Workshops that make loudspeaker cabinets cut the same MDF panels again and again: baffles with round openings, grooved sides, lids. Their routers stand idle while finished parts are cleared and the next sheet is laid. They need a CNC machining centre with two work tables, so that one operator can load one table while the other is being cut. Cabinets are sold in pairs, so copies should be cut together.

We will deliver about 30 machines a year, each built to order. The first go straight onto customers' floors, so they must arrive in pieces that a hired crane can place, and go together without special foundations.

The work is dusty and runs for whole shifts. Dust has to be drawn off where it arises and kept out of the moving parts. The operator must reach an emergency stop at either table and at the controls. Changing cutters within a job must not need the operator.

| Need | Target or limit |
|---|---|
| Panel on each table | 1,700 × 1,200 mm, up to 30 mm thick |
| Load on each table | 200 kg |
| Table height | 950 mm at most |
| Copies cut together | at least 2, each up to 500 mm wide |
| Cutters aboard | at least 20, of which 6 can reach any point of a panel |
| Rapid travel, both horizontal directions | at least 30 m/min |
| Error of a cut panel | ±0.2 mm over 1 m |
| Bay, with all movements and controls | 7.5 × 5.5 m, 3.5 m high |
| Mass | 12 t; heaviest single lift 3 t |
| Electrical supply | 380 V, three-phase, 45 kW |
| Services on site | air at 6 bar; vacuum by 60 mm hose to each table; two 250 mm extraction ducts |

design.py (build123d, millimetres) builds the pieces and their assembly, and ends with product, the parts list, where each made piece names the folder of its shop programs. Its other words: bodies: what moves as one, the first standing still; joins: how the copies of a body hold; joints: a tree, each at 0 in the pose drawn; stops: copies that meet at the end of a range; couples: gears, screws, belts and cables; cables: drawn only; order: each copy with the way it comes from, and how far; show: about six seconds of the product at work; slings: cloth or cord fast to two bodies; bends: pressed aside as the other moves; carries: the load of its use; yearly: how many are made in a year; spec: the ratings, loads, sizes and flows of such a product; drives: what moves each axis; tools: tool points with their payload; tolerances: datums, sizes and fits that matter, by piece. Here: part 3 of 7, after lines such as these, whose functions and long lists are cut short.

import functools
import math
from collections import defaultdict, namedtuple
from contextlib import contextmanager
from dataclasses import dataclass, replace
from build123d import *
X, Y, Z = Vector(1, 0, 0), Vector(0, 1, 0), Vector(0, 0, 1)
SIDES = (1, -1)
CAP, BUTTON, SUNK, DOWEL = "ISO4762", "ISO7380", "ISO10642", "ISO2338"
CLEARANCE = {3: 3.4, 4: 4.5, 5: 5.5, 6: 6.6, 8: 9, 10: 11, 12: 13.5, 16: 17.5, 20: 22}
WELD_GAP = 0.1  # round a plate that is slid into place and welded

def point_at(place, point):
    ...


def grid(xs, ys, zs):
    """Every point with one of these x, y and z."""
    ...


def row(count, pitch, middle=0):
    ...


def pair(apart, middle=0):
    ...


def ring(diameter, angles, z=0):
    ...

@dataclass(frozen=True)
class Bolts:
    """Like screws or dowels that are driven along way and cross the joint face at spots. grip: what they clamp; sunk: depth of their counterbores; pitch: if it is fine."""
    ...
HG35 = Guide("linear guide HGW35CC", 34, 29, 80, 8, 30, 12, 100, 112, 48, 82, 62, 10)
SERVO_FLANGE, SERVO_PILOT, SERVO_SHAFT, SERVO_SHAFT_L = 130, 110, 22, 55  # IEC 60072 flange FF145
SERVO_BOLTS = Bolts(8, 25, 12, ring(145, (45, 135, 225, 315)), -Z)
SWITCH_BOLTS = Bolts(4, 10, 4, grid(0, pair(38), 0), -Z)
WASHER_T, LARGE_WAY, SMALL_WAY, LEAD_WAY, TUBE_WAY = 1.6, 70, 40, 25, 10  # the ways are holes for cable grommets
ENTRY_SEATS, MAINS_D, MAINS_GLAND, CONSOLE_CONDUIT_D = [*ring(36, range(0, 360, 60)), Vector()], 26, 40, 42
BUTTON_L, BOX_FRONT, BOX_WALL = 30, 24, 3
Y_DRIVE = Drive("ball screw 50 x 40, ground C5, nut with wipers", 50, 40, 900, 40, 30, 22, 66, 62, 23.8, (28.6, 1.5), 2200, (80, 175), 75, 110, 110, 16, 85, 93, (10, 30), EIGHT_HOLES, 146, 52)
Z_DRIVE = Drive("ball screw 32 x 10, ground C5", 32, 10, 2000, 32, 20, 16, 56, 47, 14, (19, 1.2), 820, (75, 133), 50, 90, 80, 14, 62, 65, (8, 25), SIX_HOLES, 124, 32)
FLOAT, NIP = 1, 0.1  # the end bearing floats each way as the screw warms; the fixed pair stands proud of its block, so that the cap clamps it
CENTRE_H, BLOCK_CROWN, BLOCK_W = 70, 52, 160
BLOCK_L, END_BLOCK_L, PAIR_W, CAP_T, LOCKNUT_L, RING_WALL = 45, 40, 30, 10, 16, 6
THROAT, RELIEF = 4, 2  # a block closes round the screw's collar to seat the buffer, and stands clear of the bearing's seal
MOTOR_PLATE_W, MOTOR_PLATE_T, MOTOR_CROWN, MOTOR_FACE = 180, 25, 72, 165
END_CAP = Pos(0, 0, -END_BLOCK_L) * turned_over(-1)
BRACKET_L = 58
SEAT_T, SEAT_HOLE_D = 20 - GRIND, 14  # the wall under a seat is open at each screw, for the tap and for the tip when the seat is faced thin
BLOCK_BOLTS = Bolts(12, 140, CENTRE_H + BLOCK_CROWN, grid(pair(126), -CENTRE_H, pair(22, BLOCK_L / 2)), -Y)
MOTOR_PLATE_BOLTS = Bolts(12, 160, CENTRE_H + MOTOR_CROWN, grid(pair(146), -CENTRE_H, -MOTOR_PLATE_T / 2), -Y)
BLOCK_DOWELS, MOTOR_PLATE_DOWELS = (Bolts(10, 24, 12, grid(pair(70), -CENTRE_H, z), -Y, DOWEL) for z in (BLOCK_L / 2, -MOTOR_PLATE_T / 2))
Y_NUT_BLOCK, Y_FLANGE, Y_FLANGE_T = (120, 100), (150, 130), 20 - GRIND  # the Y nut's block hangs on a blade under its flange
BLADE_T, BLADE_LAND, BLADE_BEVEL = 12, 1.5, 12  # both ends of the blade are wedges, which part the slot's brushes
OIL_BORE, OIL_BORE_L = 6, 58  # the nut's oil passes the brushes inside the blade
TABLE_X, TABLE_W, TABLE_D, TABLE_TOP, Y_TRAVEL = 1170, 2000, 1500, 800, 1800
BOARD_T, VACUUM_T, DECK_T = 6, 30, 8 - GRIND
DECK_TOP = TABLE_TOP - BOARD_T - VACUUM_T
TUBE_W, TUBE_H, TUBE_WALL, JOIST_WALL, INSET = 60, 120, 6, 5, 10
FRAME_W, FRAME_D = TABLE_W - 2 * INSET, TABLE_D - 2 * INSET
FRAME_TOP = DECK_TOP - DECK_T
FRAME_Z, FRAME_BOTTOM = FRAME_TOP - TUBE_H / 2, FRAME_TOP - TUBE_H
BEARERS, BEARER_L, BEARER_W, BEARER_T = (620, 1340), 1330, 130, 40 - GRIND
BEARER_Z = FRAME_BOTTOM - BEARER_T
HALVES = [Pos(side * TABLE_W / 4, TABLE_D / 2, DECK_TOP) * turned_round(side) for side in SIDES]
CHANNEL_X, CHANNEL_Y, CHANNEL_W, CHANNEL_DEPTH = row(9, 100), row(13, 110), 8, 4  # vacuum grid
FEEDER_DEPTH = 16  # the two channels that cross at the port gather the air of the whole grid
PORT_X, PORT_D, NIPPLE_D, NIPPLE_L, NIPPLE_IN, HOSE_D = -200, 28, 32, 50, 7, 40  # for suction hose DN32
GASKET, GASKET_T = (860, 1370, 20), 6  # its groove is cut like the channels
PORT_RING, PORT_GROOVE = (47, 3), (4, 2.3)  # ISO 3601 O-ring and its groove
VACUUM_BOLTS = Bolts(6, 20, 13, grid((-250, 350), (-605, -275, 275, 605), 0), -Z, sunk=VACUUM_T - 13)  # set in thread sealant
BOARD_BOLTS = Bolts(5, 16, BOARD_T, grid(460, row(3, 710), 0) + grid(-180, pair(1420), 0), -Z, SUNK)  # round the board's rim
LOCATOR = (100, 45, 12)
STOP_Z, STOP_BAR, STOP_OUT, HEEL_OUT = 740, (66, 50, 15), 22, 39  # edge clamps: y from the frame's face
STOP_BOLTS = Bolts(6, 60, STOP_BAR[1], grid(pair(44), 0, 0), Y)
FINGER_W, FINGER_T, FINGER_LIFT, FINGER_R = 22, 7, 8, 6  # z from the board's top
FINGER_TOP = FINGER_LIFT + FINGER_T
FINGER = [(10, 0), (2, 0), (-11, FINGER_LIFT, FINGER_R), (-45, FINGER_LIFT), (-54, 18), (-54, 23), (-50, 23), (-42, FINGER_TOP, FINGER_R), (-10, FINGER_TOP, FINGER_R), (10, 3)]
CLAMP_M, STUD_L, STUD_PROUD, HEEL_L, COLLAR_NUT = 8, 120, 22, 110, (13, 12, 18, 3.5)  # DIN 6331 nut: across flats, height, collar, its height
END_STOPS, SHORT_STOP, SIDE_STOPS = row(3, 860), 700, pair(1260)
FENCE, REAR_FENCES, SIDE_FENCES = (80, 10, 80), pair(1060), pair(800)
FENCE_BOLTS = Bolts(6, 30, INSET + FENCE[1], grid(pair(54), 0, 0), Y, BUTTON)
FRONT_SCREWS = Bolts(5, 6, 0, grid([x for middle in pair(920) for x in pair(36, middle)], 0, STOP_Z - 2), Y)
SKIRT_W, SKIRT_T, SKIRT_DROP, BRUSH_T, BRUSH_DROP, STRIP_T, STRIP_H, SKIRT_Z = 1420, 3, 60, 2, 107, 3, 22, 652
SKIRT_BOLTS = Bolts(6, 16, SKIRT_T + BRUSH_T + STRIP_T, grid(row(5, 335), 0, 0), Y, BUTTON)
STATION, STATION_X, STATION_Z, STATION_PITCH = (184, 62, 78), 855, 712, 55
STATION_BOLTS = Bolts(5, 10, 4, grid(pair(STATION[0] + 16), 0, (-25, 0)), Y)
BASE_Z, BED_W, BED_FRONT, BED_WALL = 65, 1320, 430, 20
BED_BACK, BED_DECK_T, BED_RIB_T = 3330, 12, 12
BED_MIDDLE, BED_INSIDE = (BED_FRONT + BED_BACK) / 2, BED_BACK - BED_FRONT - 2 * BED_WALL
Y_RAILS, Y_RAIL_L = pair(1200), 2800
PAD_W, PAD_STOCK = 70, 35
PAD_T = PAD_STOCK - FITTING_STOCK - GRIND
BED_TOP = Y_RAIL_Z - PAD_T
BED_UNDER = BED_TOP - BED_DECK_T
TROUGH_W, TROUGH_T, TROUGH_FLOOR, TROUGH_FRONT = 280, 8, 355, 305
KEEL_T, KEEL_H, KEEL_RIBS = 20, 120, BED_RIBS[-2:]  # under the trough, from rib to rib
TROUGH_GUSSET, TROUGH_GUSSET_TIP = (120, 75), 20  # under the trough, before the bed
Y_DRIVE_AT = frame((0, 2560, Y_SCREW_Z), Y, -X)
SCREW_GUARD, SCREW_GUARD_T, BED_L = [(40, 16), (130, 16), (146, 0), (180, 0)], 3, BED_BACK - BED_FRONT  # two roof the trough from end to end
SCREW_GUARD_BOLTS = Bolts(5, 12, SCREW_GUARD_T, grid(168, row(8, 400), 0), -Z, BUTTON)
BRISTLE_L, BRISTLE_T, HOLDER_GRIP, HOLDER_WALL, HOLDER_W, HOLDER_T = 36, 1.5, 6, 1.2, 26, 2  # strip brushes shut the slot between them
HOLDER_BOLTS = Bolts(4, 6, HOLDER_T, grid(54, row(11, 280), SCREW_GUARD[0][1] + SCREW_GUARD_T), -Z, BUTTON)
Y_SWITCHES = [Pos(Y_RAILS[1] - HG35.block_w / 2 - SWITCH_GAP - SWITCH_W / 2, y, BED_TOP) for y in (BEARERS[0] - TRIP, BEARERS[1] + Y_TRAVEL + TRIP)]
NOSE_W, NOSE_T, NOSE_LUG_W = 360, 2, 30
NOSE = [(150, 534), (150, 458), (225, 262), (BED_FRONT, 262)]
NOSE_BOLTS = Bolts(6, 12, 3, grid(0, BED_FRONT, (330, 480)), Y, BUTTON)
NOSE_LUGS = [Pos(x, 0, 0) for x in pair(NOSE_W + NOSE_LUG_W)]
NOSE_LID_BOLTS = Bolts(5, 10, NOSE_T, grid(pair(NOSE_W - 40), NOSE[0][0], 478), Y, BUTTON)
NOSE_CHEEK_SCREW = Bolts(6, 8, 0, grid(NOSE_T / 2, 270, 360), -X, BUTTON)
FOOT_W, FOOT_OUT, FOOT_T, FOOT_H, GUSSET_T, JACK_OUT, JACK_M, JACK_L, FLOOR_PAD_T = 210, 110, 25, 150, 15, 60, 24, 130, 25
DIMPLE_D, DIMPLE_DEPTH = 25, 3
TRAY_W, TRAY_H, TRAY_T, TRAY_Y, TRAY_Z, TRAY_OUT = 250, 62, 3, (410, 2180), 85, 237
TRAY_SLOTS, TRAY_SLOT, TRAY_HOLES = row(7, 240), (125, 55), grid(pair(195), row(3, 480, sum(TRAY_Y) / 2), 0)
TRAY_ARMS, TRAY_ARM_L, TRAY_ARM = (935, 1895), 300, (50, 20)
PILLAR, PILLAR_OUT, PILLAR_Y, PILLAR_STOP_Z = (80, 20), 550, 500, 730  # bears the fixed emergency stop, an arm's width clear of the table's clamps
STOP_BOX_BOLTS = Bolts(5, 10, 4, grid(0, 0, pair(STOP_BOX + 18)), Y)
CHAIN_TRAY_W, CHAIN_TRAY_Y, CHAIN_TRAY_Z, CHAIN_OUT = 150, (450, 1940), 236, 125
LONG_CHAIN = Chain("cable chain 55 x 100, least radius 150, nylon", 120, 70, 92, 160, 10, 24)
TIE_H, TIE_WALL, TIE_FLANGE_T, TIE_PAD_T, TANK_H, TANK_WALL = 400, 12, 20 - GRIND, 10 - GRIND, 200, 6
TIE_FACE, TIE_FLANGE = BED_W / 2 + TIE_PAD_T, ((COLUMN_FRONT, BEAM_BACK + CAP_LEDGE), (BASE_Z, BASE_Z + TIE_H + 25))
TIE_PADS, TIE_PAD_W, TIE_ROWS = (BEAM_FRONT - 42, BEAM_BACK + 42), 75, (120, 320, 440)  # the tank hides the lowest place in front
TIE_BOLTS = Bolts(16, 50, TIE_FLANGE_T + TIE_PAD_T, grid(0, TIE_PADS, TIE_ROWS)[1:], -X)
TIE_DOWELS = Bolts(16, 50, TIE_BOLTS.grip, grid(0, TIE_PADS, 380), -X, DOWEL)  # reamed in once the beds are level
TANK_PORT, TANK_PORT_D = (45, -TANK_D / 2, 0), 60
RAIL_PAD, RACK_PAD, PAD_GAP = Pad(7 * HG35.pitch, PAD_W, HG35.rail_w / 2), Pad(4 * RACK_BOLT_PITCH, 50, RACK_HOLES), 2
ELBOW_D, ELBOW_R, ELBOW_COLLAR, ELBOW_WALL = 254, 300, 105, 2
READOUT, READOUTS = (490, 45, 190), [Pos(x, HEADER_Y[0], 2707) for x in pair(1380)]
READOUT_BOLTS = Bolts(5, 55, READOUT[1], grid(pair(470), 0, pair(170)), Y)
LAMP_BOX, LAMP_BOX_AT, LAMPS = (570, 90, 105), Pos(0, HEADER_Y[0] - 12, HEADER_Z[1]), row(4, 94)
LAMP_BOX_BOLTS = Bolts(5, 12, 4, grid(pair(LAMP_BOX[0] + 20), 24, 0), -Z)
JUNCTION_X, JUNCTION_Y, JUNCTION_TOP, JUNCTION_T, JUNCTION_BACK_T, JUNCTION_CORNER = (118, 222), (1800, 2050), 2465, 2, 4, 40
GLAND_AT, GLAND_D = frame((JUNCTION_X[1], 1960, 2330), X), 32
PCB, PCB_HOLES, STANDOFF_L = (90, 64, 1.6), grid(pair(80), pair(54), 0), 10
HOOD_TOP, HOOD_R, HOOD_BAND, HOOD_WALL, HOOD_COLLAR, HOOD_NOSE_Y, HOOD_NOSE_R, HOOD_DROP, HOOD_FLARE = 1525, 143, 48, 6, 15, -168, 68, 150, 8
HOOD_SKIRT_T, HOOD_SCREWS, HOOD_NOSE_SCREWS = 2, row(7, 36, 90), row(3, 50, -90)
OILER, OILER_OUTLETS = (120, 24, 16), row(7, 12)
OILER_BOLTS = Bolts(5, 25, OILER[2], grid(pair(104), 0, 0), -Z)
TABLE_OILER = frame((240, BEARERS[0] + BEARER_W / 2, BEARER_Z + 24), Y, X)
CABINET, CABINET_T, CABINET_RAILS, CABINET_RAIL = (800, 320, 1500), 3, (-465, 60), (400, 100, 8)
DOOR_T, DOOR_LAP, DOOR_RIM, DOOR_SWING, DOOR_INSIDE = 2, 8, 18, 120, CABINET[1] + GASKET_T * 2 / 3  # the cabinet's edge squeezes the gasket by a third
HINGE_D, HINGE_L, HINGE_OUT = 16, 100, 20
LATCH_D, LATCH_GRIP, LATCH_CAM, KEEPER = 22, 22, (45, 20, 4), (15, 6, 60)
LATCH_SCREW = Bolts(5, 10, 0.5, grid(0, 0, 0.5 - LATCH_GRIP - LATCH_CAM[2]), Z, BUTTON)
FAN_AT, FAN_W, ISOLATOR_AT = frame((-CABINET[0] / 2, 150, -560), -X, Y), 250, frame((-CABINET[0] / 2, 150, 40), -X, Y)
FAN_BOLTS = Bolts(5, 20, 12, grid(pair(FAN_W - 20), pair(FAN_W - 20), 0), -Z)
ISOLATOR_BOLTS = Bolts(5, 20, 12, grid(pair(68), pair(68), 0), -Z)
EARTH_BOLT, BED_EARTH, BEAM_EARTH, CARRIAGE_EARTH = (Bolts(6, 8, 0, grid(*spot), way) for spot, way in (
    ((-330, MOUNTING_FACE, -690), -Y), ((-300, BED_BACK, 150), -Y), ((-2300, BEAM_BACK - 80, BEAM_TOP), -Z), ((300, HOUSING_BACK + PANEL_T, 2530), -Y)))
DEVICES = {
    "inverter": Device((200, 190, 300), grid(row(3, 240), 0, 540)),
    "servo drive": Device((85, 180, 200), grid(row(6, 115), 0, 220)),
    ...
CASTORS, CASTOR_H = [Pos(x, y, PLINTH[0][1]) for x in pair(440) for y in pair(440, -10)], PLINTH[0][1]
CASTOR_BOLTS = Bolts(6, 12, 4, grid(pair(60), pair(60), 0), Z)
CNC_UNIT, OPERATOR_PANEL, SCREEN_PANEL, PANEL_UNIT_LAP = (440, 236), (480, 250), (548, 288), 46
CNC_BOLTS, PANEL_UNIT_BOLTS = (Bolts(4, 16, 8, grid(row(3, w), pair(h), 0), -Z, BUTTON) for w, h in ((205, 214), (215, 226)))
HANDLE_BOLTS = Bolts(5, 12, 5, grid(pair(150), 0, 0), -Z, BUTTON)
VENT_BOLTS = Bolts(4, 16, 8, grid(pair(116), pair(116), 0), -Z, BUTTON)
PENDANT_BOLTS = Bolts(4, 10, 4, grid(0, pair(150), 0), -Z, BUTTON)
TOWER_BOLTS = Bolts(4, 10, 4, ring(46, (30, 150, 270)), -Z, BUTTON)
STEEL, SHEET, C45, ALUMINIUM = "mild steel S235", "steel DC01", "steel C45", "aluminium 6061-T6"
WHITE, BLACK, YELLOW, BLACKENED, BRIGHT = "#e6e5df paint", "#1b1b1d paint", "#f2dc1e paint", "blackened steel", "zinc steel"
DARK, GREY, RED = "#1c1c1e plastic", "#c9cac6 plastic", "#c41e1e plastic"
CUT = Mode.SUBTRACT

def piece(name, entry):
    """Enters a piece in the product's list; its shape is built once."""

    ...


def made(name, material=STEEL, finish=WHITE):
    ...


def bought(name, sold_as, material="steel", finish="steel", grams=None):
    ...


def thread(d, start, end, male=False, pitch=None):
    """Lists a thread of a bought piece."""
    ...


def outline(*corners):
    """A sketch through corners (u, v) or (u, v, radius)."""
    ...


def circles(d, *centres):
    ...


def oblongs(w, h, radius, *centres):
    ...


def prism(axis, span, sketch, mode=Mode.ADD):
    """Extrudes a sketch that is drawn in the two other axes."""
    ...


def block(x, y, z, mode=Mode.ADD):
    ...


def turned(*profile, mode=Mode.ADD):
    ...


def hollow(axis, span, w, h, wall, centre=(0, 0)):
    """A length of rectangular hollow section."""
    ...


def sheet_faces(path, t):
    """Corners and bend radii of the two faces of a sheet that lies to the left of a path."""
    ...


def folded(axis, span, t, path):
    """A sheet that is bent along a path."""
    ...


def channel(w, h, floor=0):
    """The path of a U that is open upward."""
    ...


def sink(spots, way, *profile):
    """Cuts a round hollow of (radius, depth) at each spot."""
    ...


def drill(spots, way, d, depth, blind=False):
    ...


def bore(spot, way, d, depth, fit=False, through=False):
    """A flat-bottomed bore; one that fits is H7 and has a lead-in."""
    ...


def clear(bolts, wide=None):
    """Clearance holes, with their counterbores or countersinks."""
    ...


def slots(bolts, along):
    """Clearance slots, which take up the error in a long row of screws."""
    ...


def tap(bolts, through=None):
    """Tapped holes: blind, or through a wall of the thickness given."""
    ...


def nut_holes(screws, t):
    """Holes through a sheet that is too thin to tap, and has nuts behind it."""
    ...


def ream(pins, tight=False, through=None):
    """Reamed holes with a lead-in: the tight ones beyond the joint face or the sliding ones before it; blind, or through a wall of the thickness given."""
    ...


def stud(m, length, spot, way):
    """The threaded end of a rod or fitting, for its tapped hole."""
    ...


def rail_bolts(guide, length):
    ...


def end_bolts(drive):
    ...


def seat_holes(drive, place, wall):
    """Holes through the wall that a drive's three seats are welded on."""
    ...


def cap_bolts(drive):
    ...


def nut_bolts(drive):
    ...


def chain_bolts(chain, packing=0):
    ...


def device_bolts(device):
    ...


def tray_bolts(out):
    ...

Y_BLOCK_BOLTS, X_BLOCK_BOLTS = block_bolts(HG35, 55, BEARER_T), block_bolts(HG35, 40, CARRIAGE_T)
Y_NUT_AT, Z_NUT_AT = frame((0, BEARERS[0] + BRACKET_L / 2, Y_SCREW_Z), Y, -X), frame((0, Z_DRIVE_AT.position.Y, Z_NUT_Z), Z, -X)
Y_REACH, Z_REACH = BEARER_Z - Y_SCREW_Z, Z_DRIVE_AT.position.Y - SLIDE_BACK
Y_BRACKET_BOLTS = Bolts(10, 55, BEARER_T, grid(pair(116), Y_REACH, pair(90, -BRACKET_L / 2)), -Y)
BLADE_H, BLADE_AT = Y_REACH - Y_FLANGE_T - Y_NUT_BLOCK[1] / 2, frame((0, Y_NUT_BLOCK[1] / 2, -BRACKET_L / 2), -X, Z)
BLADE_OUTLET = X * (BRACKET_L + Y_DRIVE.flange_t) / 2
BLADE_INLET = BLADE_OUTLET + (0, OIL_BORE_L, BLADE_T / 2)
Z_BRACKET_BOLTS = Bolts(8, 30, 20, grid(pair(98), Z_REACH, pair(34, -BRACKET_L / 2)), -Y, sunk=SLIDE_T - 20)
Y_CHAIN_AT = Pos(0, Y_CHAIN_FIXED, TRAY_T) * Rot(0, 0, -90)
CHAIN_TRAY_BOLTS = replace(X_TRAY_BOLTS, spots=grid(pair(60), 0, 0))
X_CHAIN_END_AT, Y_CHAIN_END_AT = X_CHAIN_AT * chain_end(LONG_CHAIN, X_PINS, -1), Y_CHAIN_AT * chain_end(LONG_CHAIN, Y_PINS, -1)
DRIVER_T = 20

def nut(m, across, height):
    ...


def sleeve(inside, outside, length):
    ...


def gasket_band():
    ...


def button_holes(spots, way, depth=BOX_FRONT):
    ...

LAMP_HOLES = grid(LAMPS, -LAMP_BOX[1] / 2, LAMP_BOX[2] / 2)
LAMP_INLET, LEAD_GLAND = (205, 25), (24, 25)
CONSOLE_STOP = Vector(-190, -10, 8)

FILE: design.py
@bought("Lamp box", "control station enclosure, four 22 mm holes", "ABS", "#e2e0d6 plastic", 900)
def make_lamp_box():
    with BuildPart() as part:
        prism("y", LAMP_BOX[1], oblongs(LAMP_BOX[0], LAMP_BOX[2], 6, (0, LAMP_BOX[2] / 2)))
        block(LAMP_BOX[0] + 40, (12, 36), (0, LAMP_BOX_BOLTS.grip))
        sink(grid(row(4, 180), -LAMP_BOX[1] / 2, pair(82, LAMP_BOX[2] / 2)), Y, (4, 0), (4, 6), (0, 6))  # wells of the lid's screws
        block(LAMP_BOX[0] - 4 * BOX_WALL, (BOX_FRONT - LAMP_BOX[1] / 2, LAMP_BOX[1] / 2 - BOX_WALL), (2 * BOX_WALL, LAMP_BOX[2] - 2 * BOX_WALL), CUT)
        for side in SIDES:
            prism("x", (side * LAMP_BOX[0] / 2, side * (LAMP_BOX[0] / 2 + LEAD_GLAND[1])), circles(LEAD_GLAND[0], (0, LAMP_INLET[1])))
        prism("x", LAMP_BOX[0] + 2 * LEAD_GLAND[1], circles(12, (0, LAMP_INLET[1])), CUT)
        prism("y", (0, LAMP_BOX[1] / 2), circles(12, LAMP_INLET), CUT)
        button_holes(LAMP_HOLES, Y)
        clear(LAMP_BOX_BOLTS)
    return part.part


@bought("Readout", "four-digit LED display 24 V 6 W, RS-485, in its case", "ABS", "#1f1413 plastic", 1800)
def make_readout():
    w, d, h = READOUT
    digits = row(4, 104)
    with BuildPart() as part:
        block(w, (-d, 0), h)
        block(w - 40, (-d, 3 - d), h - 36, CUT)
        prism("y", (-d, 5 - d), oblongs(50, 11, 0, *grid(digits, row(3, 60), 0)), CUT)  # seven segments a digit
        prism("y", (-d, 5 - d), oblongs(11, 46, 0, *grid([u for x in digits for u in pair(62, x)], pair(60), 0)), CUT)
        prism("x", (w / 2, w / 2 + LEAD_GLAND[1]), circles(LEAD_GLAND[0], (-d / 2, 0)))
        clear(READOUT_BOLTS)
    return part.part


@bought("Duct elbow", "pressed steel duct bend 250 x 90 degrees with collar", SHEET, WHITE)
def make_duct_elbow():
    with BuildPart() as part:
        with BuildLine(Plane.XZ):
            JernArc((0, 0), (1, 0), ELBOW_R, 90)
            Line((ELBOW_R, ELBOW_R), (ELBOW_R, ELBOW_R + ELBOW_COLLAR))
        with BuildSketch(Plane.YZ):
            Circle(ELBOW_D / 2)
            Circle(ELBOW_D / 2 - ELBOW_WALL, mode=CUT)
        sweep()
    return part.part

def hood_plan(grown=0):
    """The hood seen from above: round the spindle, drawn out to the spout."""
    big, small = HOOD_R + grown, HOOD_NOSE_R + grown
    sine = (HOOD_R - HOOD_NOSE_R) / HOOD_NOSE_Y
    cosine = math.sqrt(1 - sine**2)
    with BuildSketch() as sketch:
        with BuildLine():
            back = ThreePointArc((big * cosine, big * sine), (0, big), (-big * cosine, big * sine))
            nose = ThreePointArc((-small * cosine, HOOD_NOSE_Y + small * sine), (0, HOOD_NOSE_Y - small), (small * cosine, HOOD_NOSE_Y + small * sine))
            Line(back @ 1, nose @ 0)
            Line(nose @ 1, back @ 0)
        make_face()
    return sketch.sketch


def skirt_bolts(angle, along):
    """along: 0 round the spindle, 1 round the nose, and between them on the flanks."""
    wall = HOOD_WALL + 0.1 * (along in (0, 1))  # in a curve the nut bears with its corners
    reach = HOOD_R + along * (HOOD_NOSE_R - HOOD_R)
    return Bolts(5, 16, HOOD_SKIRT_T + wall, grid(reach - wall, 0, 12 - HOOD_BAND), -X, BUTTON).at(Pos(0, along * HOOD_NOSE_Y, 0) * Rot(0, 0, angle))


HOOD_FLANKS = pair(2 * math.degrees(math.acos((HOOD_NOSE_R - HOOD_R) / HOOD_NOSE_Y)), -90)
HOOD_SKIRT_BOLTS = [skirt_bolts(angle, along) for angles, along in ((HOOD_SCREWS, 0), (HOOD_FLANKS, 0.5), (HOOD_NOSE_SCREWS, 1)) for angle in angles]


@bought("Hood skirt", "soft dust curtain, 2 mm, 1.05 m long", "TPU", "#e9e5dc plastic")
def make_hood_skirt():
    with BuildPart() as part:
        for grown, mode in ((HOOD_SKIRT_T, Mode.ADD), (0.1, CUT)):
            levels = ((24 - HOOD_BAND, 0), (-HOOD_BAND, 0), (-HOOD_DROP, HOOD_FLARE))
            loft([hood_plan(grown + flare).face().moved(Pos(0, 0, z)) for z, flare in levels], ruled=True, mode=mode)
        for bolts in HOOD_SKIRT_BOLTS:
            clear(bolts)
    return part.part


def gland(m, passage):
    with BuildPart() as part:
        turned((passage / 2, -10), (m / 2, -10), (m / 2, 0), (m / 2 + 5, 0), (m / 2 + 5, 10), (m / 2 + 2, 12), (m / 2 + 2, 38), (passage / 2, 38))
        thread(m, (0, 0, 0), (0, 0, -10), male=True, pitch=1.5)
    return part.part


def gland_nut(m):
    thread(m, (0, 0, 0), (0, 0, 5), pitch=1.5)
    return nut(m, m + 9, 5)


@bought("Conduit gland", "conduit fitting M32", "PA6", DARK)
def make_conduit_gland():
    return gland(GLAND_D, 27)


@bought("Gland nut", "locknut M32 x 1.5", "PA6", DARK)
def make_gland_nut():
    return gland_nut(GLAND_D)


@bought("Mains gland", "cable gland M40 x 1.5 with strain relief, 19 to 28 mm", "PA6", DARK)
def make_mains_gland():
    return gland(MAINS_GLAND, MAINS_D + 0.2)


@bought("Mains gland nut", "locknut M40 x 1.5", "PA6", DARK)
def make_mains_gland_nut():
    return gland_nut(MAINS_GLAND)


@bought("Board standoff", "hexagon standoff M3 x 10, male and female", "brass", "brass")
def make_board_standoff():
    with BuildPart() as part:
        with BuildSketch():
            RegularPolygon(2.75, 6, major_radius=False)
        extrude(amount=STANDOFF_L)
        prism("z", (-JUNCTION_BACK_T, 0), circles(3))
        thread(3, (0, 0, 0), (0, 0, -JUNCTION_BACK_T), male=True)
        tap(stud(3, 0, (0, 0, STANDOFF_L), -Z), through=7)
    return part.part


@bought("Tank plug", "push-in pipe plug 60, with a 124 mm cap", "TPE", "#dfe2e6 plastic")
def make_tank_plug():
    r = TANK_PORT_D / 2
    with BuildPart() as part:
        turned((r - 4, -15), (r - 1, -15), (r + 0.6, -12), (r + 0.6, 0), (62, 0), (62, 40, 10), (0, 40), (0, 35), (r - 4, 35))
    return part.part


def switchgear(kind, slots=0):
    """A case on its mounting plate, with cooling slots and a row of plug-in terminals."""
    w, d, h = DEVICES[kind].size
    with BuildPart() as part:
        block(w, (0, d), h)
        block(min(w, 60), (0, device_bolts(DEVICES[kind]).grip), h + 36)
        block(w - 16, (d, d + 10), (6 - h / 2, 24 - h / 2))
        if slots:
            prism("y", (d - 4, d), oblongs(4, h / 3, 0, *grid(row(slots, (w - 20) / slots), h / 4, 0)), CUT)
        clear(device_bolts(DEVICES[kind]))
    return part.part


@bought("Spindle inverter", "frequency inverter 380 V 11 kW, 25 A, with safe torque off", "ABS", DARK, 6000)
def make_spindle_inverter():
    return switchgear("inverter", 12)


@bought("Servo drive", "servo drive 380 V 3 kW, 12 A, 30 A peak, with safe torque off and built-in braking resistor", "ABS", GREY, 2700)
def make_servo_drive():
    return switchgear("servo drive", 6)


@bought("Power supply", "power supply 380 V to 24 V, 40 A, 60 A for 5 s", "aluminium", "aluminium", 1500)
def make_power_supply():
    return switchgear("supply", 6)


@bought("Safety relay", "two-channel safety relay 24 V with instant contacts and two delayed pairs", "PA6", "#f0cf1c plastic", 300)
def make_safety_relay():
    return switchgear("safety relay")


@bought("IO module", "fieldbus module 24 V, 48 inputs and 32 outputs", "ABS", "#2d6b45 plastic", 600)
def make_io_module():
    return switchgear("io", 16)


@bought("Braking resistor", "braking resistor 50 ohm 500 W in an aluminium case", "aluminium", "aluminium", 1800)
def make_braking_resistor():
    return switchgear("resistor", 2)


@bought("Main breaker", "circuit breaker, three poles, 380 V 100 A", "PA6", GREY, 1500)
def make_main_breaker():
    return switchgear("breaker", 3)


@bought("Branch breakers", "three-pole circuit breakers on a DIN rail, 380 V: three of 32 A, six of 16 A, two of 6 A", "PA6", GREY, 4200)
def make_branch_breakers():
    return switchgear("branches", 33)


@bought("Control fuses", "electronic fuse module 24 V, two groups of eight channels of 2 to 20 A", "PA6", GREY, 350)
def make_control_fuses():
    return switchgear("fuses", 6)


@bought("Air unit", "air service unit G3/8: lockable shut-off valve, filter and regulator, 6 bar", "aluminium", "aluminium", 1400)
def make_air_unit():
    return switchgear("air unit")


@bought("Contactor", "contactor, three poles, 95 A, coil 24 V", "PA6", DARK, 1600)
def make_contactor():
    return switchgear("contactor", 3)


@bought("Stop contactor", "contactor with force-guided mirror contact, 50 A at 24 V DC, coil 24 V", "PA6", DARK, 600)
def make_stop_contactor():
    return switchgear("stop contactor", 3)


@bought("Line filter", "mains EMC choke unit 380 V 100 A", "aluminium", "aluminium", 4000)
def make_line_filter():
    return switchgear("filter")


@bought("Terminal rail", "terminal blocks with earth bar on a DIN rail", "PA6", GREY, 1200)
def make_terminal_rail():
    return switchgear("terminals", 40)


@bought("Valve island", "valve island 24 V with fieldbus node, eight inputs, separate coil supply, nine 5/2 valves, three 5/3 valves and a regulator", "aluminium", "aluminium", 2800)
def make_valve_island():
    return switchgear("valves", 12)


@bought("Dump valve", "monitored 3/2 exhaust and soft-start valve G3/8, 24 V 5 W", "aluminium", "aluminium", 900)
def make_dump_valve():
    return switchgear("dump valve")


@bought("Head node", "fieldbus module 24 V, eight inputs, four outputs of 2 A and a bus branch, with coded plugs", "ABS", "#2d6b45 plastic", 160)
def make_head_node():
    return switchgear("node", 12)


@bought("Oil pump", "timed lubricator 24 V, 2 litres, with level sensor", "PC", "#c9a94a plastic", 3200)
def make_oil_pump():
    return switchgear("oil pump", 2)


@bought("Oil distributor", "piston oil distributor with seven metered outlets, the spare ones plugged", "brass", "brass")
def make_oil_distributor():
    with BuildPart() as part:
        block(*OILER[:2], (0, OILER[2]))
        prism("y", (0, OILER[1] / 2 + 6), circles(9, *grid(OILER_OUTLETS, OILER[2] / 2, 0)))
        clear(OILER_BOLTS)
    return part.part


def filter_housing(depth):
    """Its filter mat behind the louvres is left off"""
    with BuildPart() as part:
        prism("z", (0, FAN_BOLTS.grip), oblongs(FAN_W, FAN_W, 6))
        prism("z", (-depth, 0), circles(FAN_W - 30))
        prism("z", (-depth, FAN_BOLTS.grip), oblongs(150, 9, 0, *grid(0, row(12, 12), 0)), CUT)
        clear(FAN_BOLTS)
    return part.part


@bought("Cabinet fan", "filter fan 24 V 55 W, 550 m3/h, IP54", "ABS", GREY, 2100)
def make_cabinet_fan():
    return filter_housing(45)


@bought("Outlet filter", "louvred outlet filter with mat, 250 mm, IP54", "ABS", GREY, 600)
def make_outlet_filter():
    return filter_housing(25)


HINGE, LATCH = "weld-on lift-off hinge 16 x 100 with a 120 degree stop", "quarter-turn latch with key-locked T handle and detents, M22"


def hinge_half(side, stop):
    """The knuckle with its leaf, below (side -1) or above the bearing face; stop: the angles between which its lug stands."""
    r, reach = HINGE_D / 2, HINGE_OUT - (side > 0) * (DOOR_LAP + DOOR_T)
    prism("z", 5.6, circles(HINGE_D) & outline((0, 0), *(tuple(p)[:2] for p in ring(4 * r, (stop[0], sum(stop) / 2, stop[1])))))
    prism("z", (side * 2.8, side * HINGE_L / 2), circles(HINGE_D))
    block((0, reach), (side, side * (r - 1)), (side * 4, side * HINGE_L / 2))


@bought("Hinge pin", HINGE, finish=WHITE)
def make_hinge_pin():
    with BuildPart() as part:
        hinge_half(-1, (DOOR_SWING, 240))
        prism("z", (-4, 35), circles(9))
    return part.part


@bought("Hinge eye", HINGE, finish=WHITE)
def make_hinge_eye():
    with BuildPart() as part:
        hinge_half(1, (-120, 0))
        prism("z", (-4, 36), circles(9.1), CUT)
    return part.part


@bought("Latch body", LATCH, "zinc", "chrome")
def make_latch_body():
    with BuildPart() as part:
        turned((6.05, -20), (LATCH_D / 2, -20), (LATCH_D / 2, 0), (15, 0), (14, 5), (6.05, 5))
        thread(LATCH_D, (0, 0, 0), (0, 0, -20), male=True, pitch=1.5)
    return part.part


@bought("Latch handle", LATCH, "zinc", BLACK)
def make_latch_handle():
    with BuildPart() as part:
        prism("z", (-LATCH_GRIP, 5), circles(12))
        prism("z", (5, 30), circles(22))
        prism("z", (22, 36), oblongs(76, 16, 8))
        block(8, 8, (0.5 - LATCH_GRIP - LATCH_CAM[2], -LATCH_GRIP))
        tap(LATCH_SCREW)
    return part.part


@bought("Latch cam", "cam 45 mm for a quarter-turn latch, 8 mm square", finish=BRIGHT)
def make_latch_cam():
    reach, wide, t = LATCH_CAM
    with BuildPart() as part:
        prism("z", (-t, 0), oblongs(reach + wide / 2, wide, 6, (reach / 2 - wide / 4, 0)))
        chamfer(part.faces().sort_by(Axis.Z)[-1].edges(), 2)  # rides up onto the keeper
        block(8.1, 8.1, (-t, 0), CUT)
    return part.part


@bought("Latch nut", "locknut M22 x 1.5", finish=BRIGHT)
def make_latch_nut():
    return gland_nut(LATCH_D)


@bought("Door gasket", "self-adhesive closed-cell EPDM foam strip 12 x 6, joined to a ring", "foam", "black rubber")
def make_door_gasket():
    w, h = CABINET[0] - CABINET_T, CABINET[2] + CABINET_T
    with BuildPart() as part:
        block(w + 12, (-GASKET_T, 0), h + 12)
        block(w - 12, (-GASKET_T, 0), h - 12, CUT)
    return part.part


@bought("Isolator", "main switch, three poles, 380 V 100 A, lockable", "PA6", RED, 450)
def make_isolator():
    with BuildPart() as part:
        prism("z", (0, ISOLATOR_BOLTS.grip), oblongs(88, 88, 6))
        prism("z", (-60, 22), circles(58))
        block(16, 70, (12, 44))
        clear(ISOLATOR_BOLTS)
    return part.part


@bought("Castor", "swivel castor 80 mm with brake", finish="#3a3a3c paint", grams=650)
def make_castor():
    axle = (18, 39.5 - CASTOR_H)
    with BuildPart() as part:
        prism("z", (-CASTOR_BOLTS.grip, 0), oblongs(80, 80, 8))
        prism("z", (-24, 0), circles(58))
        prism("x", 42, outline((-26, -20), (28, -20), (axle[0] + 12, axle[1] - 10, 8), (axle[0] - 12, axle[1] - 10, 8)))
        block(34, 120, (-CASTOR_H, -30), CUT)
        prism("x", 28, circles(80, axle))
        prism("x", 46, circles(12, axle))
        block(28, 80, (-CASTOR_H - 1, -CASTOR_H), CUT)  # the tyre flattens under its load
        block(28, (20, 75), (-30, -24))  # brake pedal
        clear(CASTOR_BOLTS)
    return part.part


CNC = "CNC controller 24 V with 10.4 inch screen and keypad"
SCREEN, SCREEN_AT = (250, 176), (-68, 10)


@bought("CNC unit", CNC, "ABS", "#2b2c2e plastic", 3200)
def make_cnc_unit():
    w, h = CNC_UNIT
    with BuildPart() as part:
        prism("z", (0, 8), oblongs(w, h, 6))
        block(w - 50, h - 50, (-70, 0))
        prism("z", (5, 8), oblongs(*SCREEN, 0, SCREEN_AT), CUT)
        prism("z", (8, 10), oblongs(15, 15, 0, *grid(row(6, 21, 140), row(8, 22, 5), 0), *grid(row(10, 24, SCREEN_AT[0]), -92, 0)))
        clear(CNC_BOLTS)
    return part.part


@bought("CNC screen", CNC, "PC", "#4b5270 plastic", 500)
def make_cnc_screen():
    with BuildPart() as part:
        prism("z", (5, 7), oblongs(*SCREEN, 0, SCREEN_AT))
    return part.part


@bought("Operator panel", "machine operator panel 24 V with keys and override knobs", "ABS", "#33332f plastic", 1800)
def make_operator_panel():
    w, h = OPERATOR_PANEL
    with BuildPart() as part:
        prism("z", (0, 8), oblongs(w, h, 6))
        block(w - 50, h - 50, (-45, 0))
        prism("z", (8, 11), oblongs(18, 18, 0, *grid(row(13, 26, 40), row(4, 27, -45), 0)))
        prism("z", (8, 28), circles(36, *grid(row(4, 85, 60), 62, 0)))
        prism("z", (8, 18), circles(26, *grid((-200, -155), (70, -80), 0)))
        button_holes([CONSOLE_STOP], -Z, 53)
        clear(PANEL_UNIT_BOLTS)
    return part.part


@bought("Handwheel pendant", "pulse handwheel pendant 5 V in its cradle", "ABS", DARK, 400)
def make_handwheel_pendant():
    with BuildPart() as part:
        prism("z", (0, PENDANT_BOLTS.grip), oblongs(30, 166, 6))
        prism("z", (0, 40), oblongs(72, 134, 12))
        prism("z", (40, 56), circles(58, (0, -26)))
        prism("z", (40, 52), circles(20, *grid(pair(34), 38, 0)))
        clear(PENDANT_BOLTS)
    return part.part


@bought("Console vent", "ventilation grille 135 mm", "ABS", DARK)
def make_console_vent():
    with BuildPart() as part:
        prism("z", (0, VENT_BOLTS.grip), oblongs(135, 135, 6))
        prism("z", (0, VENT_BOLTS.grip), oblongs(96, 4, 0, *grid(0, row(9, 11), 0)), CUT)
        clear(VENT_BOLTS)
    return part.part


@bought("Console handle", "bow handle 120 mm", finish="chrome")
def make_console_handle():
    with BuildPart() as part:
        with BuildLine(Plane.XZ):
            FilletPolyline((-60, 0), (-60, 40), (60, 40), (60, 0), radius=15)
        with BuildSketch():
            with Locations((-60, 0)):
                Circle(5)
        sweep()
        prism("z", (0, HANDLE_BOLTS.grip), oblongs(34, 16, 8, *grid(pair(135), 0, 0)))
        clear(HANDLE_BOLTS)
    return part.part


TOWER = "LED signal tower 24 V 3 W"


@bought("Signal tower", TOWER, "PC", "#e8e4e0 plastic", 250)
def make_signal_tower():
    with BuildPart() as part:
        turned((0, 0), (30, 0), (30, TOWER_BOLTS.grip), (12, TOWER_BOLTS.grip), (12, 30), (19, 70), (19, 72), (0, 72))
        turned((0, 72), (19, 72), (27, 100), (27, 230), (20, 230), (20, 222), (0, 222))
        thread(40, (0, 0, 230), (0, 0, 222), pitch=1.5)
        clear(TOWER_BOLTS)
    return part.part


@bought("Signal lens", TOWER, "PC", "#ff6a50 plastic", 60)
def make_signal_lens():
    with BuildPart() as part:
        turned((0, 223), (20, 223), (20, 230), (28, 230), (28, 320, 8), (0, 320))
        thread(40, (0, 0, 230), (0, 0, 223), male=True, pitch=1.5)
    return part.part


# ================================================================ beds
@made("Bed side")
def make_bed_side():
    with BuildPart() as part:
        block(BED_WALL, pair(BED_INSIDE, BED_MIDDLE), (BASE_Z, BED_UNDER))
        tap(TIE_BOLTS.at(Pos(BED_WALL / 2, 0, 0)), through=BED_WALL)
        ream(TIE_DOWELS.at(Pos(BED_WALL / 2, 0, 0)), tight=True, through=BED_WALL)
    return part.part


@made("Tie pad")
def make_tie_pad():
    """Fitted to the bed's side, so that the columns come to stand under the beam's feet"""
    own = Pos(-TIE_PAD_T / 2, -TIE_PADS[1], 0)
    with BuildPart() as part:
        block(TIE_PAD_T, TIE_PAD_W, TIE_FLANGE[1])
        clear(replace(TIE_BOLTS, spots=TIE_BOLTS.spots[-3:]).at(own))
        ream(replace(TIE_DOWELS, spots=TIE_DOWELS.spots[-1:]).at(own), through=TIE_PAD_T)
    return part.part


def bed_section(w, top):
    """A wall across the bed, notched for the screw's trough."""
    half, floor = TROUGH_W / 2 + 0.3, TROUGH_FLOOR - TROUGH_T
    return outline((-w / 2, BASE_Z), (w / 2, BASE_Z), (w / 2, top), (half, top), (half, floor, 10), (-half, floor, 10), (-half, top), (-w / 2, top))


@made("Bed front")
def make_bed_front():
    with BuildPart() as part:
        prism("y", (0, BED_WALL), bed_section(BED_W, BED_TOP))
        tap(NOSE_BOLTS.at(*(Pos(0, -BED_FRONT, 0) * lug for lug in NOSE_LUGS)), through=BED_WALL)
    return part.part


@made("Bed back")
def make_bed_back():
    with BuildPart() as part:
        prism("y", (-BED_WALL, 0), bed_section(BED_W, BED_TOP))
        tap(BED_EARTH.at(Pos(0, -BED_BACK, 0)), through=BED_WALL)
    return part.part


@made("Bed rib")
def make_bed_rib():
    with BuildPart() as part:
        prism("y", BED_RIB_T, bed_section(BED_W - 2 * BED_WALL, BED_UNDER))
        prism("y", BED_RIB_T, oblongs(300, 240, 70, *grid(pair(780), 285, 0)), CUT)
    return part.part


@made("Bed trough")
def make_bed_trough():
    floor = TROUGH_FLOOR - TROUGH_T
    with BuildPart() as part:
        folded("y", (TROUGH_FRONT, BED_BACK), TROUGH_T, channel(TROUGH_W, BED_UNDER - floor, floor))
        seat_holes(Y_DRIVE, Y_DRIVE_AT, TROUGH_T)
    return part.part


@made("Trough keel")
def make_trough_keel():
    """Takes the screw's thrust from the drive seat to the ribs"""
    (front, back), inset = KEEL_RIBS, BED_RIB_T / 2 + WELD_GAP
    with BuildPart() as part:
        block(KEEL_T, (front + inset, back - inset), (-KEEL_H, 0))
    return part.part


@made("Trough gusset")
def make_trough_gusset():
    """Backs the end seat, which takes the front buffer's blow"""
    (reach, depth), tip = TROUGH_GUSSET, TROUGH_GUSSET_TIP
    with BuildPart() as part:
        prism("x", KEEL_T, outline((0, 0), (-reach, 0), (-reach, -tip), (-tip, -depth), (0, -depth)))
    return part.part


@made("Bed deck")
def make_bed_deck():
    with BuildPart() as part:
        block((TROUGH_W / 2 - TROUGH_T, BED_W / 2), BED_INSIDE, (-BED_DECK_T, 0))
        tap(SWITCH_BOLTS.at(*(Pos(0, -BED_MIDDLE, -BED_TOP) * place for place in Y_SWITCHES)), through=BED_DECK_T)
        tap(SCREW_GUARD_BOLTS, through=BED_DECK_T)
    return part.part


def rail_pad(pad, bolts):
    """Its seat is z = 0, and ends at the shoulder that the rail or rack is pushed against."""
    with BuildPart() as part:
        block(pad.pitch - PAD_GAP, pad.width, (-PAD_T, PAD_STOCK - PAD_T))
        block(pad.pitch, (-pad.datum, pad.width / 2), (0, PAD_STOCK - PAD_T), CUT)
        tap(bolts)
    return part.part


@made("Rail pad")
def make_rail_pad():
    return rail_pad(RAIL_PAD, rail_bolts(HG35, RAIL_PAD.pitch))


@made("Foot plate")
def make_foot_plate():
    with BuildPart() as part:
        block(FOOT_W, (-FOOT_OUT, 10), (-FOOT_T, 0))
        tap(stud(JACK_M, 0, (0, -JACK_OUT, 0), -Z), through=FOOT_T)
    return part.part


@made("Foot gusset")
def make_foot_gusset():
    with BuildPart() as part:
        prism("x", GUSSET_T, outline((0, 0), (0, FOOT_H), (-35, FOOT_H), (-FOOT_OUT, 15), (-FOOT_OUT, 0)))
    return part.part


@made("Floor pad", finish=BRIGHT)
def make_floor_pad():
    with BuildPart() as part:
        prism("z", (0, FLOOR_PAD_T), circles(290, (0, 40)))
        block(300, (-150, -70), (0, FLOOR_PAD_T), CUT)
        drill(grid(0, 0, FLOOR_PAD_T), -Z, DIMPLE_D, DIMPLE_DEPTH, blind=True)
        drill(grid(row(3, 65), -70, FLOOR_PAD_T / 2), Y, 12, 20, blind=True)
    return part.part


@made("Tray arm")
def make_tray_arm():
    with BuildPart() as part:
        block((0, TRAY_ARM_L), TRAY_ARM[0], (-TRAY_ARM[1], 0))
        tap(tray_bolts(TRAY_OUT), through=TRAY_ARM[1])
    return part.part


@made("Chain tray arm")
def make_chain_tray_arm():
    with BuildPart() as part:
        block((0, CHAIN_OUT + CHAIN_TRAY_W / 2 - 10), TRAY_ARM[0], (-TRAY_ARM[1], 0))
        tap(CHAIN_TRAY_BOLTS.at(Pos(CHAIN_OUT, 0, 0)), through=TRAY_ARM[1])
    return part.part


@made("Stop arm")
def make_stop_arm():
    """Passes under the slotted tray, to carry the pillar beyond the table's clamps"""
    with BuildPart() as part:
        block((0, PILLAR_OUT + PILLAR[0] / 2 + 10), PILLAR[0], (-TRAY_ARM[1], 0))
    return part.part


@made("Stop pillar")
def make_stop_pillar():
    (wide, t), level = PILLAR, PILLAR_STOP_Z - TRAY_Z
    with BuildPart() as part:
        block(wide, t, (0, level + 60))
        drill(grid(0, t / 2, level), -Y, LEAD_WAY, t)
        tap(STOP_BOX_BOLTS.at(Pos(0, -t / 2, level)))
    return part.part


@made("Slotted tray", SHEET)
def make_slotted_tray():
    with BuildPart() as part:
        folded("y", TRAY_Y, TRAY_T, channel(TRAY_W, TRAY_H))
        prism("z", (0, TRAY_T), oblongs(*TRAY_SLOT, TRAY_SLOT[1] / 2, *((0, sum(TRAY_Y) / 2 + y) for y in TRAY_SLOTS)), CUT)
        prism("z", (0, TRAY_T), circles(8, *TRAY_HOLES), CUT)
        clear(tray_bolts(0).at(*(Pos(0, y, 0) for y in TRAY_ARMS)))
    return part.part


@made("Y chain tray", SHEET)
def make_y_chain_tray():
    with BuildPart() as part:
        folded("y", CHAIN_TRAY_Y, TRAY_T, channel(CHAIN_TRAY_W, 42))
        clear(CHAIN_TRAY_BOLTS.at(*(Pos(0, y, 0) for y in TRAY_ARMS)))
        nut_holes([chain_bolts(LONG_CHAIN).at(Y_CHAIN_AT)], TRAY_T)
    return part.part


@made("Nose cover", SHEET, BLACK)
def make_nose_cover():
    with BuildPart() as part:
        folded("x", NOSE_W - 2 * NOSE_T, NOSE_T, NOSE)
        nut_holes([NOSE_LID_BOLTS], NOSE_T)
    return part.part


@made("Nose cheek", SHEET, BLACK)
def make_nose_cheek():
    with BuildPart() as part:
        prism("x", NOSE_T, outline(*sheet_faces(NOSE, NOSE_T)[0], (BED_FRONT, NOSE[0][1])))
        nut_holes([NOSE_CHEEK_SCREW], NOSE_T)
    return part.part


@made("Nose lug", SHEET, BLACK)
def make_nose_lug():
    with BuildPart() as part:
        block(NOSE_LUG_W, (BED_FRONT - NOSE_BOLTS.grip, BED_FRONT), (NOSE[-1][1], BED_TOP - 10))
        clear(NOSE_BOLTS)
    return part.part


@made("Nose lid", SHEET)
def make_nose_lid():
    (y, top), (_, lip) = NOSE[:2]
    with BuildPart() as part:
        folded("x", NOSE_W, NOSE_T, [(BED_FRONT, top + 2 * NOSE_T), (y - NOSE_T, top + 2 * NOSE_T), (y - NOSE_T, lip)])
        clear(NOSE_LID_BOLTS)
    return part.part


# ================================================================ ball screw drives
@made("Drive seat")
def make_drive_seat():
    with BuildPart() as part:
        block(MOTOR_PLATE_W, (-CENTRE_H - SEAT_T, -CENTRE_H), (-5, BLOCK_L + 5))
        tap(BLOCK_BOLTS, through=SEAT_T)
        ream(BLOCK_DOWELS, tight=True)
    return part.part


@made("Motor seat")
def make_motor_seat():
    """It is ground with the drive seat, and one jig reams the dowel holes of both."""
    with BuildPart() as part:
        block(MOTOR_PLATE_W, (-CENTRE_H - SEAT_T, -CENTRE_H), (-MOTOR_PLATE_T - 5, 5))
        tap(MOTOR_PLATE_BOLTS, through=SEAT_T)
        ream(MOTOR_PLATE_DOWELS, tight=True)
    return part.part


def end_seat(drive):
    with BuildPart() as part:
        block(drive.bracket_w, (-CENTRE_H - SEAT_T, -CENTRE_H), pair(50, -END_BLOCK_L / 2))
        tap(end_bolts(drive), through=SEAT_T)
    return part.part


@made("Y end seat")
def make_y_end_seat():
    return end_seat(Y_DRIVE)


@made("Z end seat")
def make_z_end_seat():
    return end_seat(Z_DRIVE)


def thrust_block(drive):
    """The housing of the fixed bearing pair."""
    face = BLOCK_L - NIP
    with BuildPart() as part:
        block(BLOCK_W, (-CENTRE_H, BLOCK_CROWN), (0, face))
        bore((0, 0, face), -Z, drive.collar + THROAT, face, through=True)
        bore((0, 0, face), -Z, drive.bearing - 8, PAIR_W + RELIEF)
        bore((0, 0, face), -Z, drive.bearing, PAIR_W - NIP, fit=True)
        tap(cap_bolts(drive).at(Pos(0, 0, face)))
        clear(BLOCK_BOLTS)
        ream(BLOCK_DOWELS)
    return part.part


def end_block(drive):
    """The housing of the floating bearing."""
    seat = drive.end_width + 2 * FLOAT
    with BuildPart() as part:
        block(drive.bracket_w, (-CENTRE_H, drive.end_crown), (-END_BLOCK_L, 0))
        bore((0, 0, -END_BLOCK_L), Z, drive.collar + THROAT, END_BLOCK_L, through=True)
        bore((0, 0, -END_BLOCK_L), Z, drive.bearing - 8, seat + RELIEF)
        bore((0, 0, -END_BLOCK_L), Z, drive.bearing, seat, fit=True)
        tap(cap_bolts(drive).at(END_CAP))
        clear(end_bolts(drive))
    return part.part


def bearing_cap(drive):
    inside, outside = drive.bearing / 2 - 4, drive.bearing / 2 + 17
    with BuildPart() as part:
        turned((inside, 0), (outside, 0), (outside, CAP_T - 1), (outside - 1, CAP_T), (inside, CAP_T))
        clear(cap_bolts(drive))
    return part.part


@made("Y thrust block", C45, BLACKENED)
def make_y_thrust_block():
    return thrust_block(Y_DRIVE)


@made("Z thrust block", C45, BLACKENED)
def make_z_thrust_block():
    return thrust_block(Z_DRIVE)


@made("Y end block", C45, BLACKENED)
def make_y_end_block():
    return end_block(Y_DRIVE)


@made("Z end block", C45, BLACKENED)
def make_z_end_block():
    return end_block(Z_DRIVE)


@made("Y bearing cap", C45, BLACKENED)
def make_y_bearing_cap():
    return bearing_cap(Y_DRIVE)


@made("Z bearing cap", C45, BLACKENED)
def make_z_bearing_cap():
    return bearing_cap(Z_DRIVE)


@made("Motor plate", C45, BLACKENED)
def make_motor_plate():
    with BuildPart() as part:
        block(MOTOR_PLATE_W, (-CENTRE_H, MOTOR_CROWN), (-MOTOR_PLATE_T, 0))
        bore((0, 0, 0), -Z, SERVO_PILOT, MOTOR_PLATE_T, fit=True, through=True)
        tap(SERVO_BOLTS)
        clear(MOTOR_PLATE_BOLTS)
        ream(MOTOR_PLATE_DOWELS)
    return part.part


def nut_seat(drive):
    bore((0, 0, 0), -Z, drive.nut_d, BRACKET_L, fit=True, through=True)
    tap(nut_bolts(drive))


@made("Y nut bracket", finish=BLACKENED)
def make_y_nut_bracket():
    """Carries the ball nut; it is faced and bored once blade and flange are welded on."""
    with BuildPart() as part:
        block(*Y_NUT_BLOCK, (-BRACKET_L, 0))
        nut_seat(Y_DRIVE)
    return part.part


@made("Y nut blade", finish=BLACKENED)
def make_y_nut_blade():
    """A slim plough: it bends each brush aside by 6 mm of its 36, whichever way the table runs."""
    tip, wedge = Y_FLANGE[1] / 2, (BLADE_T - BLADE_LAND) / 2 / math.tan(math.radians(BLADE_BEVEL))
    flank = [(-tip, BLADE_LAND / 2), (wedge - tip, BLADE_T / 2), (tip - wedge, BLADE_T / 2), (tip, BLADE_LAND / 2)]
    with BuildPart() as part:
        prism("y", (0, BLADE_H), outline(*flank, *((-x, -z) for x, z in flank)))
        drill([BLADE_OUTLET], Y, OIL_BORE, OIL_BORE_L, blind=True)
        drill([BLADE_INLET], -Z, OIL_BORE - 1, BLADE_T / 2, blind=True)
    return part.part

@made("Y nut flange", finish=BLACKENED)
def make_y_nut_flange():
    with BuildPart() as part:
        block(Y_FLANGE[0], (Y_REACH - Y_FLANGE_T, Y_REACH), pair(Y_FLANGE[1], -BRACKET_L / 2))
        tap(Y_BRACKET_BOLTS, through=Y_FLANGE_T)
    return part.part


@made("Z nut bracket", C45, BLACKENED)
def make_z_nut_bracket():
    with BuildPart() as part:
        block(Z_DRIVE.bracket_w, (Z_REACH - math.ceil(Z_REACH + Z_DRIVE.nut_d / 2 + 10), Z_REACH), (-BRACKET_L, 0))
        nut_seat(Z_DRIVE)
        tap(Z_BRACKET_BOLTS)
    return part.part


@made("Screw guard", SHEET)
def make_screw_guard():
    with BuildPart() as part:
        folded("y", BED_L - 1, SCREW_GUARD_T, SCREW_GUARD)
        slots(SCREW_GUARD_BOLTS, Y)
        tap(HOLDER_BOLTS, through=SCREW_GUARD_T)
    return part.part


SLOT_SEAL = "sealing strip brush 2.9 m long, nylon bristles 0.15 x 36, crimped in a flanged aluminium holder"
BRISTLES = (HOLDER_WALL, HOLDER_WALL + BRISTLE_T)
STRIP_L = BED_L - 6  # the holder's groove is pinched shut beyond the strip at both ends
SLOT_SEAL_AT = Pos(0, 0, HOLDER_BOLTS.spots[0].Z)


@bought("Slot brush holder", SLOT_SEAL, "aluminium", "aluminium")
def make_slot_brush_holder():
    with BuildPart() as part:
        block((BRISTLE_L, BRISTLE_L + HOLDER_W), BED_L - 1, (0, HOLDER_T))
        block((BRISTLE_L, BRISTLE_L + HOLDER_GRIP + HOLDER_T), BED_L - 1, (0, sum(BRISTLES)))
        block((0, BRISTLE_L + HOLDER_GRIP), STRIP_L, BRISTLES, CUT)
        slots(HOLDER_BOLTS.at(SLOT_SEAL_AT.inverse()), Y)
    return part.part


@piece("Slot brush", {"bought": SLOT_SEAL, "material": "PA6", "finish": DARK, "flexible": True})
def make_slot_brush():
    """Two meet tip to tip over the screw. They part round the nut's blade, and spring shut behind it"""
    front, back = pair(Y_FLANGE[1] - 40, BEARERS[0] - BED_MIDDLE)
    with BuildPart() as part:
        block((0.1, BRISTLE_L + HOLDER_GRIP), STRIP_L, BRISTLES)
        prism("z", BRISTLES, outline((0, front - 30), (BLADE_T / 2 + 0.2, front), (BLADE_T / 2 + 0.2, back), (0, back + 30)), CUT)
    return part.part


# ================================================================ tables
def frame_tube(length, *screws):
    """One mitred side of the table's frame; its outer face is y = 0."""
    with BuildPart() as part:
        hollow("x", length, TUBE_W, TUBE_H, TUBE_WALL, (TUBE_W / 2, FRAME_Z))
        for side in SIDES:
            prism("z", (FRAME_BOTTOM - 1, FRAME_TOP + 1), outline((side * (length / 2 + 1), -1), (side * (length / 2 + 1), TUBE_W + 1), (side * (length / 2 - TUBE_W - 1), TUBE_W + 1)), CUT)
        for bolts in screws:
            tap(bolts, through=TUBE_WALL)
    return part.part


def along_edge(xs, z=STOP_Z):
    return [Pos(x, 0, z) for x in xs]


def front_stops(side):
    return side * END_STOPS[0], 0, side * SHORT_STOP


def table_front(side):
    tube = frame_tube(FRAME_W, STOP_BOLTS.at(*along_edge(front_stops(side))), SKIRT_BOLTS.at(Pos(0, 0, SKIRT_Z)), STATION_BOLTS.at(Pos(side * STATION_X, 0, STATION_Z)), FRONT_SCREWS)
    with BuildPart() as part:
        add(tube)
        drill(grid(side * STATION_X, 0, FRAME_Z), Y, LEAD_WAY, TUBE_W)  # for the button station's lead
    return part.part


@made("Right table front")
def make_right_table_front():
    return table_front(1)


@made("Left table front")
def make_left_table_front():
    return table_front(-1)


@made("Table back")
def make_table_back():
    return frame_tube(FRAME_W, STOP_BOLTS.at(*along_edge(END_STOPS)), FENCE_BOLTS.at(*along_edge(REAR_FENCES)))


@made("Table inner side")
def make_table_inner_side():
    return frame_tube(FRAME_D, STOP_BOLTS.at(*along_edge(SIDE_STOPS)), FENCE_BOLTS.at(*along_edge(SIDE_FENCES)))


@made("Table outer side")
def make_table_outer_side():
    return frame_tube(FRAME_D, STOP_BOLTS.at(*along_edge(SIDE_STOPS)))


@made("Table joist")
def make_table_joist():
    with BuildPart() as part:
        hollow("y", FRAME_D - 2 * TUBE_W, TUBE_W, TUBE_H, JOIST_WALL)
    return part.part


@made("Table bearer")
def make_table_bearer():
    with BuildPart() as part:
        block(BEARER_L, BEARER_W, (0, BEARER_T))
        clear(Y_BLOCK_BOLTS.at(*(Pos(x, 0, -HG35.height) * Rot(0, 0, 90) for x in Y_RAILS)))
        clear(Y_BRACKET_BOLTS.at(Pos(0, -BEARERS[0], -BEARER_Z) * Y_NUT_AT))
        tap(OILER_BOLTS.at(Pos(0, -BEARERS[0], -BEARER_Z) * TABLE_OILER))
    return part.part


VACUUM_PORTS = [point_at(half, (PORT_X, 0, -DECK_TOP)) for half in HALVES]


@made("Table deck")
def make_table_deck():
    """It lies face down on a surface plate while the frame is welded to it. Grinding takes off its high spots; the machine skims its own boards true."""
    span = (-DECK_T, 0)
    with BuildPart() as part:
        block(FRAME_W - 12, pair(FRAME_D - 12, TABLE_D / 2), span)
        prism("z", span, oblongs(120, 100, 20, *grid(Y_RAILS, BEARERS, 0)), CUT)  # reach the blocks' screws
        prism("z", span, oblongs(*Y_FLANGE, 20, (0, BEARERS[0])), CUT)
        prism("z", span, circles(NIPPLE_D + WELD_GAP, *VACUUM_PORTS), CUT)
        tap(VACUUM_BOLTS.at(*(Pos(0, 0, -DECK_TOP) * half for half in HALVES)), through=DECK_T)
    return part.part


@made("Vacuum nipple")
def make_vacuum_nipple():
    return sleeve(PORT_D, NIPPLE_D, NIPPLE_L + NIPPLE_IN)


@made("Chain driver")
def make_chain_driver():
    """Hangs under the deck and takes the chain's end along"""
    bolts = chain_bolts(LONG_CHAIN)
    with BuildPart() as part:
        block(pair(DRIVER_T, bolts.spots[0].X), 90, (CHAIN_TRAY_Z + Y_CHAIN_END_AT.position.Z - FRAME_TOP, 0))
        tap(bolts)
    return part.part


@made("Vacuum plate", "phenolic laminate", "#37383b plastic")
def make_vacuum_plate():
    # Two plates lie under each board, as the router's table is 1220 wide
    with BuildPart() as part:
        block(TABLE_W / 2, TABLE_D, (0, VACUUM_T))
        for xs, ys, depth in ((CHANNEL_X, CHANNEL_Y, CHANNEL_DEPTH), ([PORT_X], [0], FEEDER_DEPTH)):
            span = (VACUUM_T - depth, VACUUM_T)
            prism("z", span, oblongs(2 * CHANNEL_X[-1] + CHANNEL_W, CHANNEL_W, CHANNEL_W / 2, *grid(0, ys, 0)), CUT)
            prism("z", span, oblongs(2 * CHANNEL_Y[-1] + CHANNEL_W, CHANNEL_W, CHANNEL_W / 2, *(Pos(x, 0) * Rot(0, 0, 90) for x in xs)), CUT)
        prism("z", (VACUUM_T - CHANNEL_DEPTH, VACUUM_T), gasket_band(), CUT)
        prism("z", (0, PORT_GROOVE[1]), circles(PORT_RING[0] + 2 * PORT_GROOVE[0], (PORT_X, 0)) - circles(PORT_RING[0], (PORT_X, 0)), CUT)
        bore((PORT_X, 0, VACUUM_T), -Z, PORT_D, VACUUM_T, through=True)
        clear(replace(VACUUM_BOLTS, grip=VACUUM_BOLTS.grip - WASHER_T, sunk=VACUUM_BOLTS.sunk + WASHER_T), wide=13)
        tap(BOARD_BOLTS.at(Pos(0, 0, VACUUM_T)))
    return part.part


@made("Top board", "MDF", "#b39a83 MDF")
def make_top_board():
    """One sheet a table."""
    with BuildPart() as part:
        block(TABLE_W, (0, TABLE_D), (0, BOARD_T))
        clear(BOARD_BOLTS.at(*(Pos(0, 0, -DECK_TOP) * half for half in HALVES)))
    return part.part


@made("Locating block", "MDF", "#cbab8c MDF")
def make_locating_block():
    with BuildPart() as part:
        block(*LOCATOR[:2], (0, LOCATOR[2]))
    return part.part


@made("Stop bar", finish=BLACKENED)
def make_stop_bar():
    with BuildPart() as part:
        block(STOP_BAR[0], (-STOP_BAR[1], 0), STOP_BAR[2])
        clear(STOP_BOLTS)
        tap(Bolts(CLAMP_M, 0, 0, grid(0, (-STOP_OUT, -HEEL_OUT), STOP_BAR[2] / 2), -Z), through=STOP_BAR[2])
    return part.part


@made("Stop finger", C45, BLACKENED)
def make_stop_finger():
    """A cranked strap: its nose bears on the board, and its tail is raised."""
    with BuildPart() as part:
        prism("x", FINGER_W, outline(*FINGER))
        drill(grid(0, -STOP_OUT, FINGER_TOP), -Z, CLEARANCE[CLAMP_M], FINGER_T)
    return part.part


@made("Fence", finish=BLACKENED)
def make_fence():
    with BuildPart() as part:
        prism("y", (-INSET - FENCE[1], -INSET), oblongs(FENCE[0], FENCE[2], 4, (0, FENCE[2] / 2 - 10)))
        clear(FENCE_BOLTS)
    return part.part


@made("Fence packer", finish=BLACKENED)
def make_fence_packer():
    with BuildPart() as part:
        block(FENCE[0], (-INSET, 0), 20)
        clear(FENCE_BOLTS)
    return part.part


@made("Table skirt", "rubber NBR", "black rubber")
def make_table_skirt():
    with BuildPart() as part:
        block(SKIRT_W, (-SKIRT_T, 0), (-SKIRT_DROP, STRIP_H / 2))
        clear(SKIRT_BOLTS)
    return part.part


@made("Skirt strip", SHEET, BRIGHT)
def make_skirt_strip():
    with BuildPart() as part:
        block(SKIRT_W, (-SKIRT_BOLTS.grip, STRIP_T - SKIRT_BOLTS.grip), STRIP_H)
        slots(SKIRT_BOLTS, X)
    return part.part
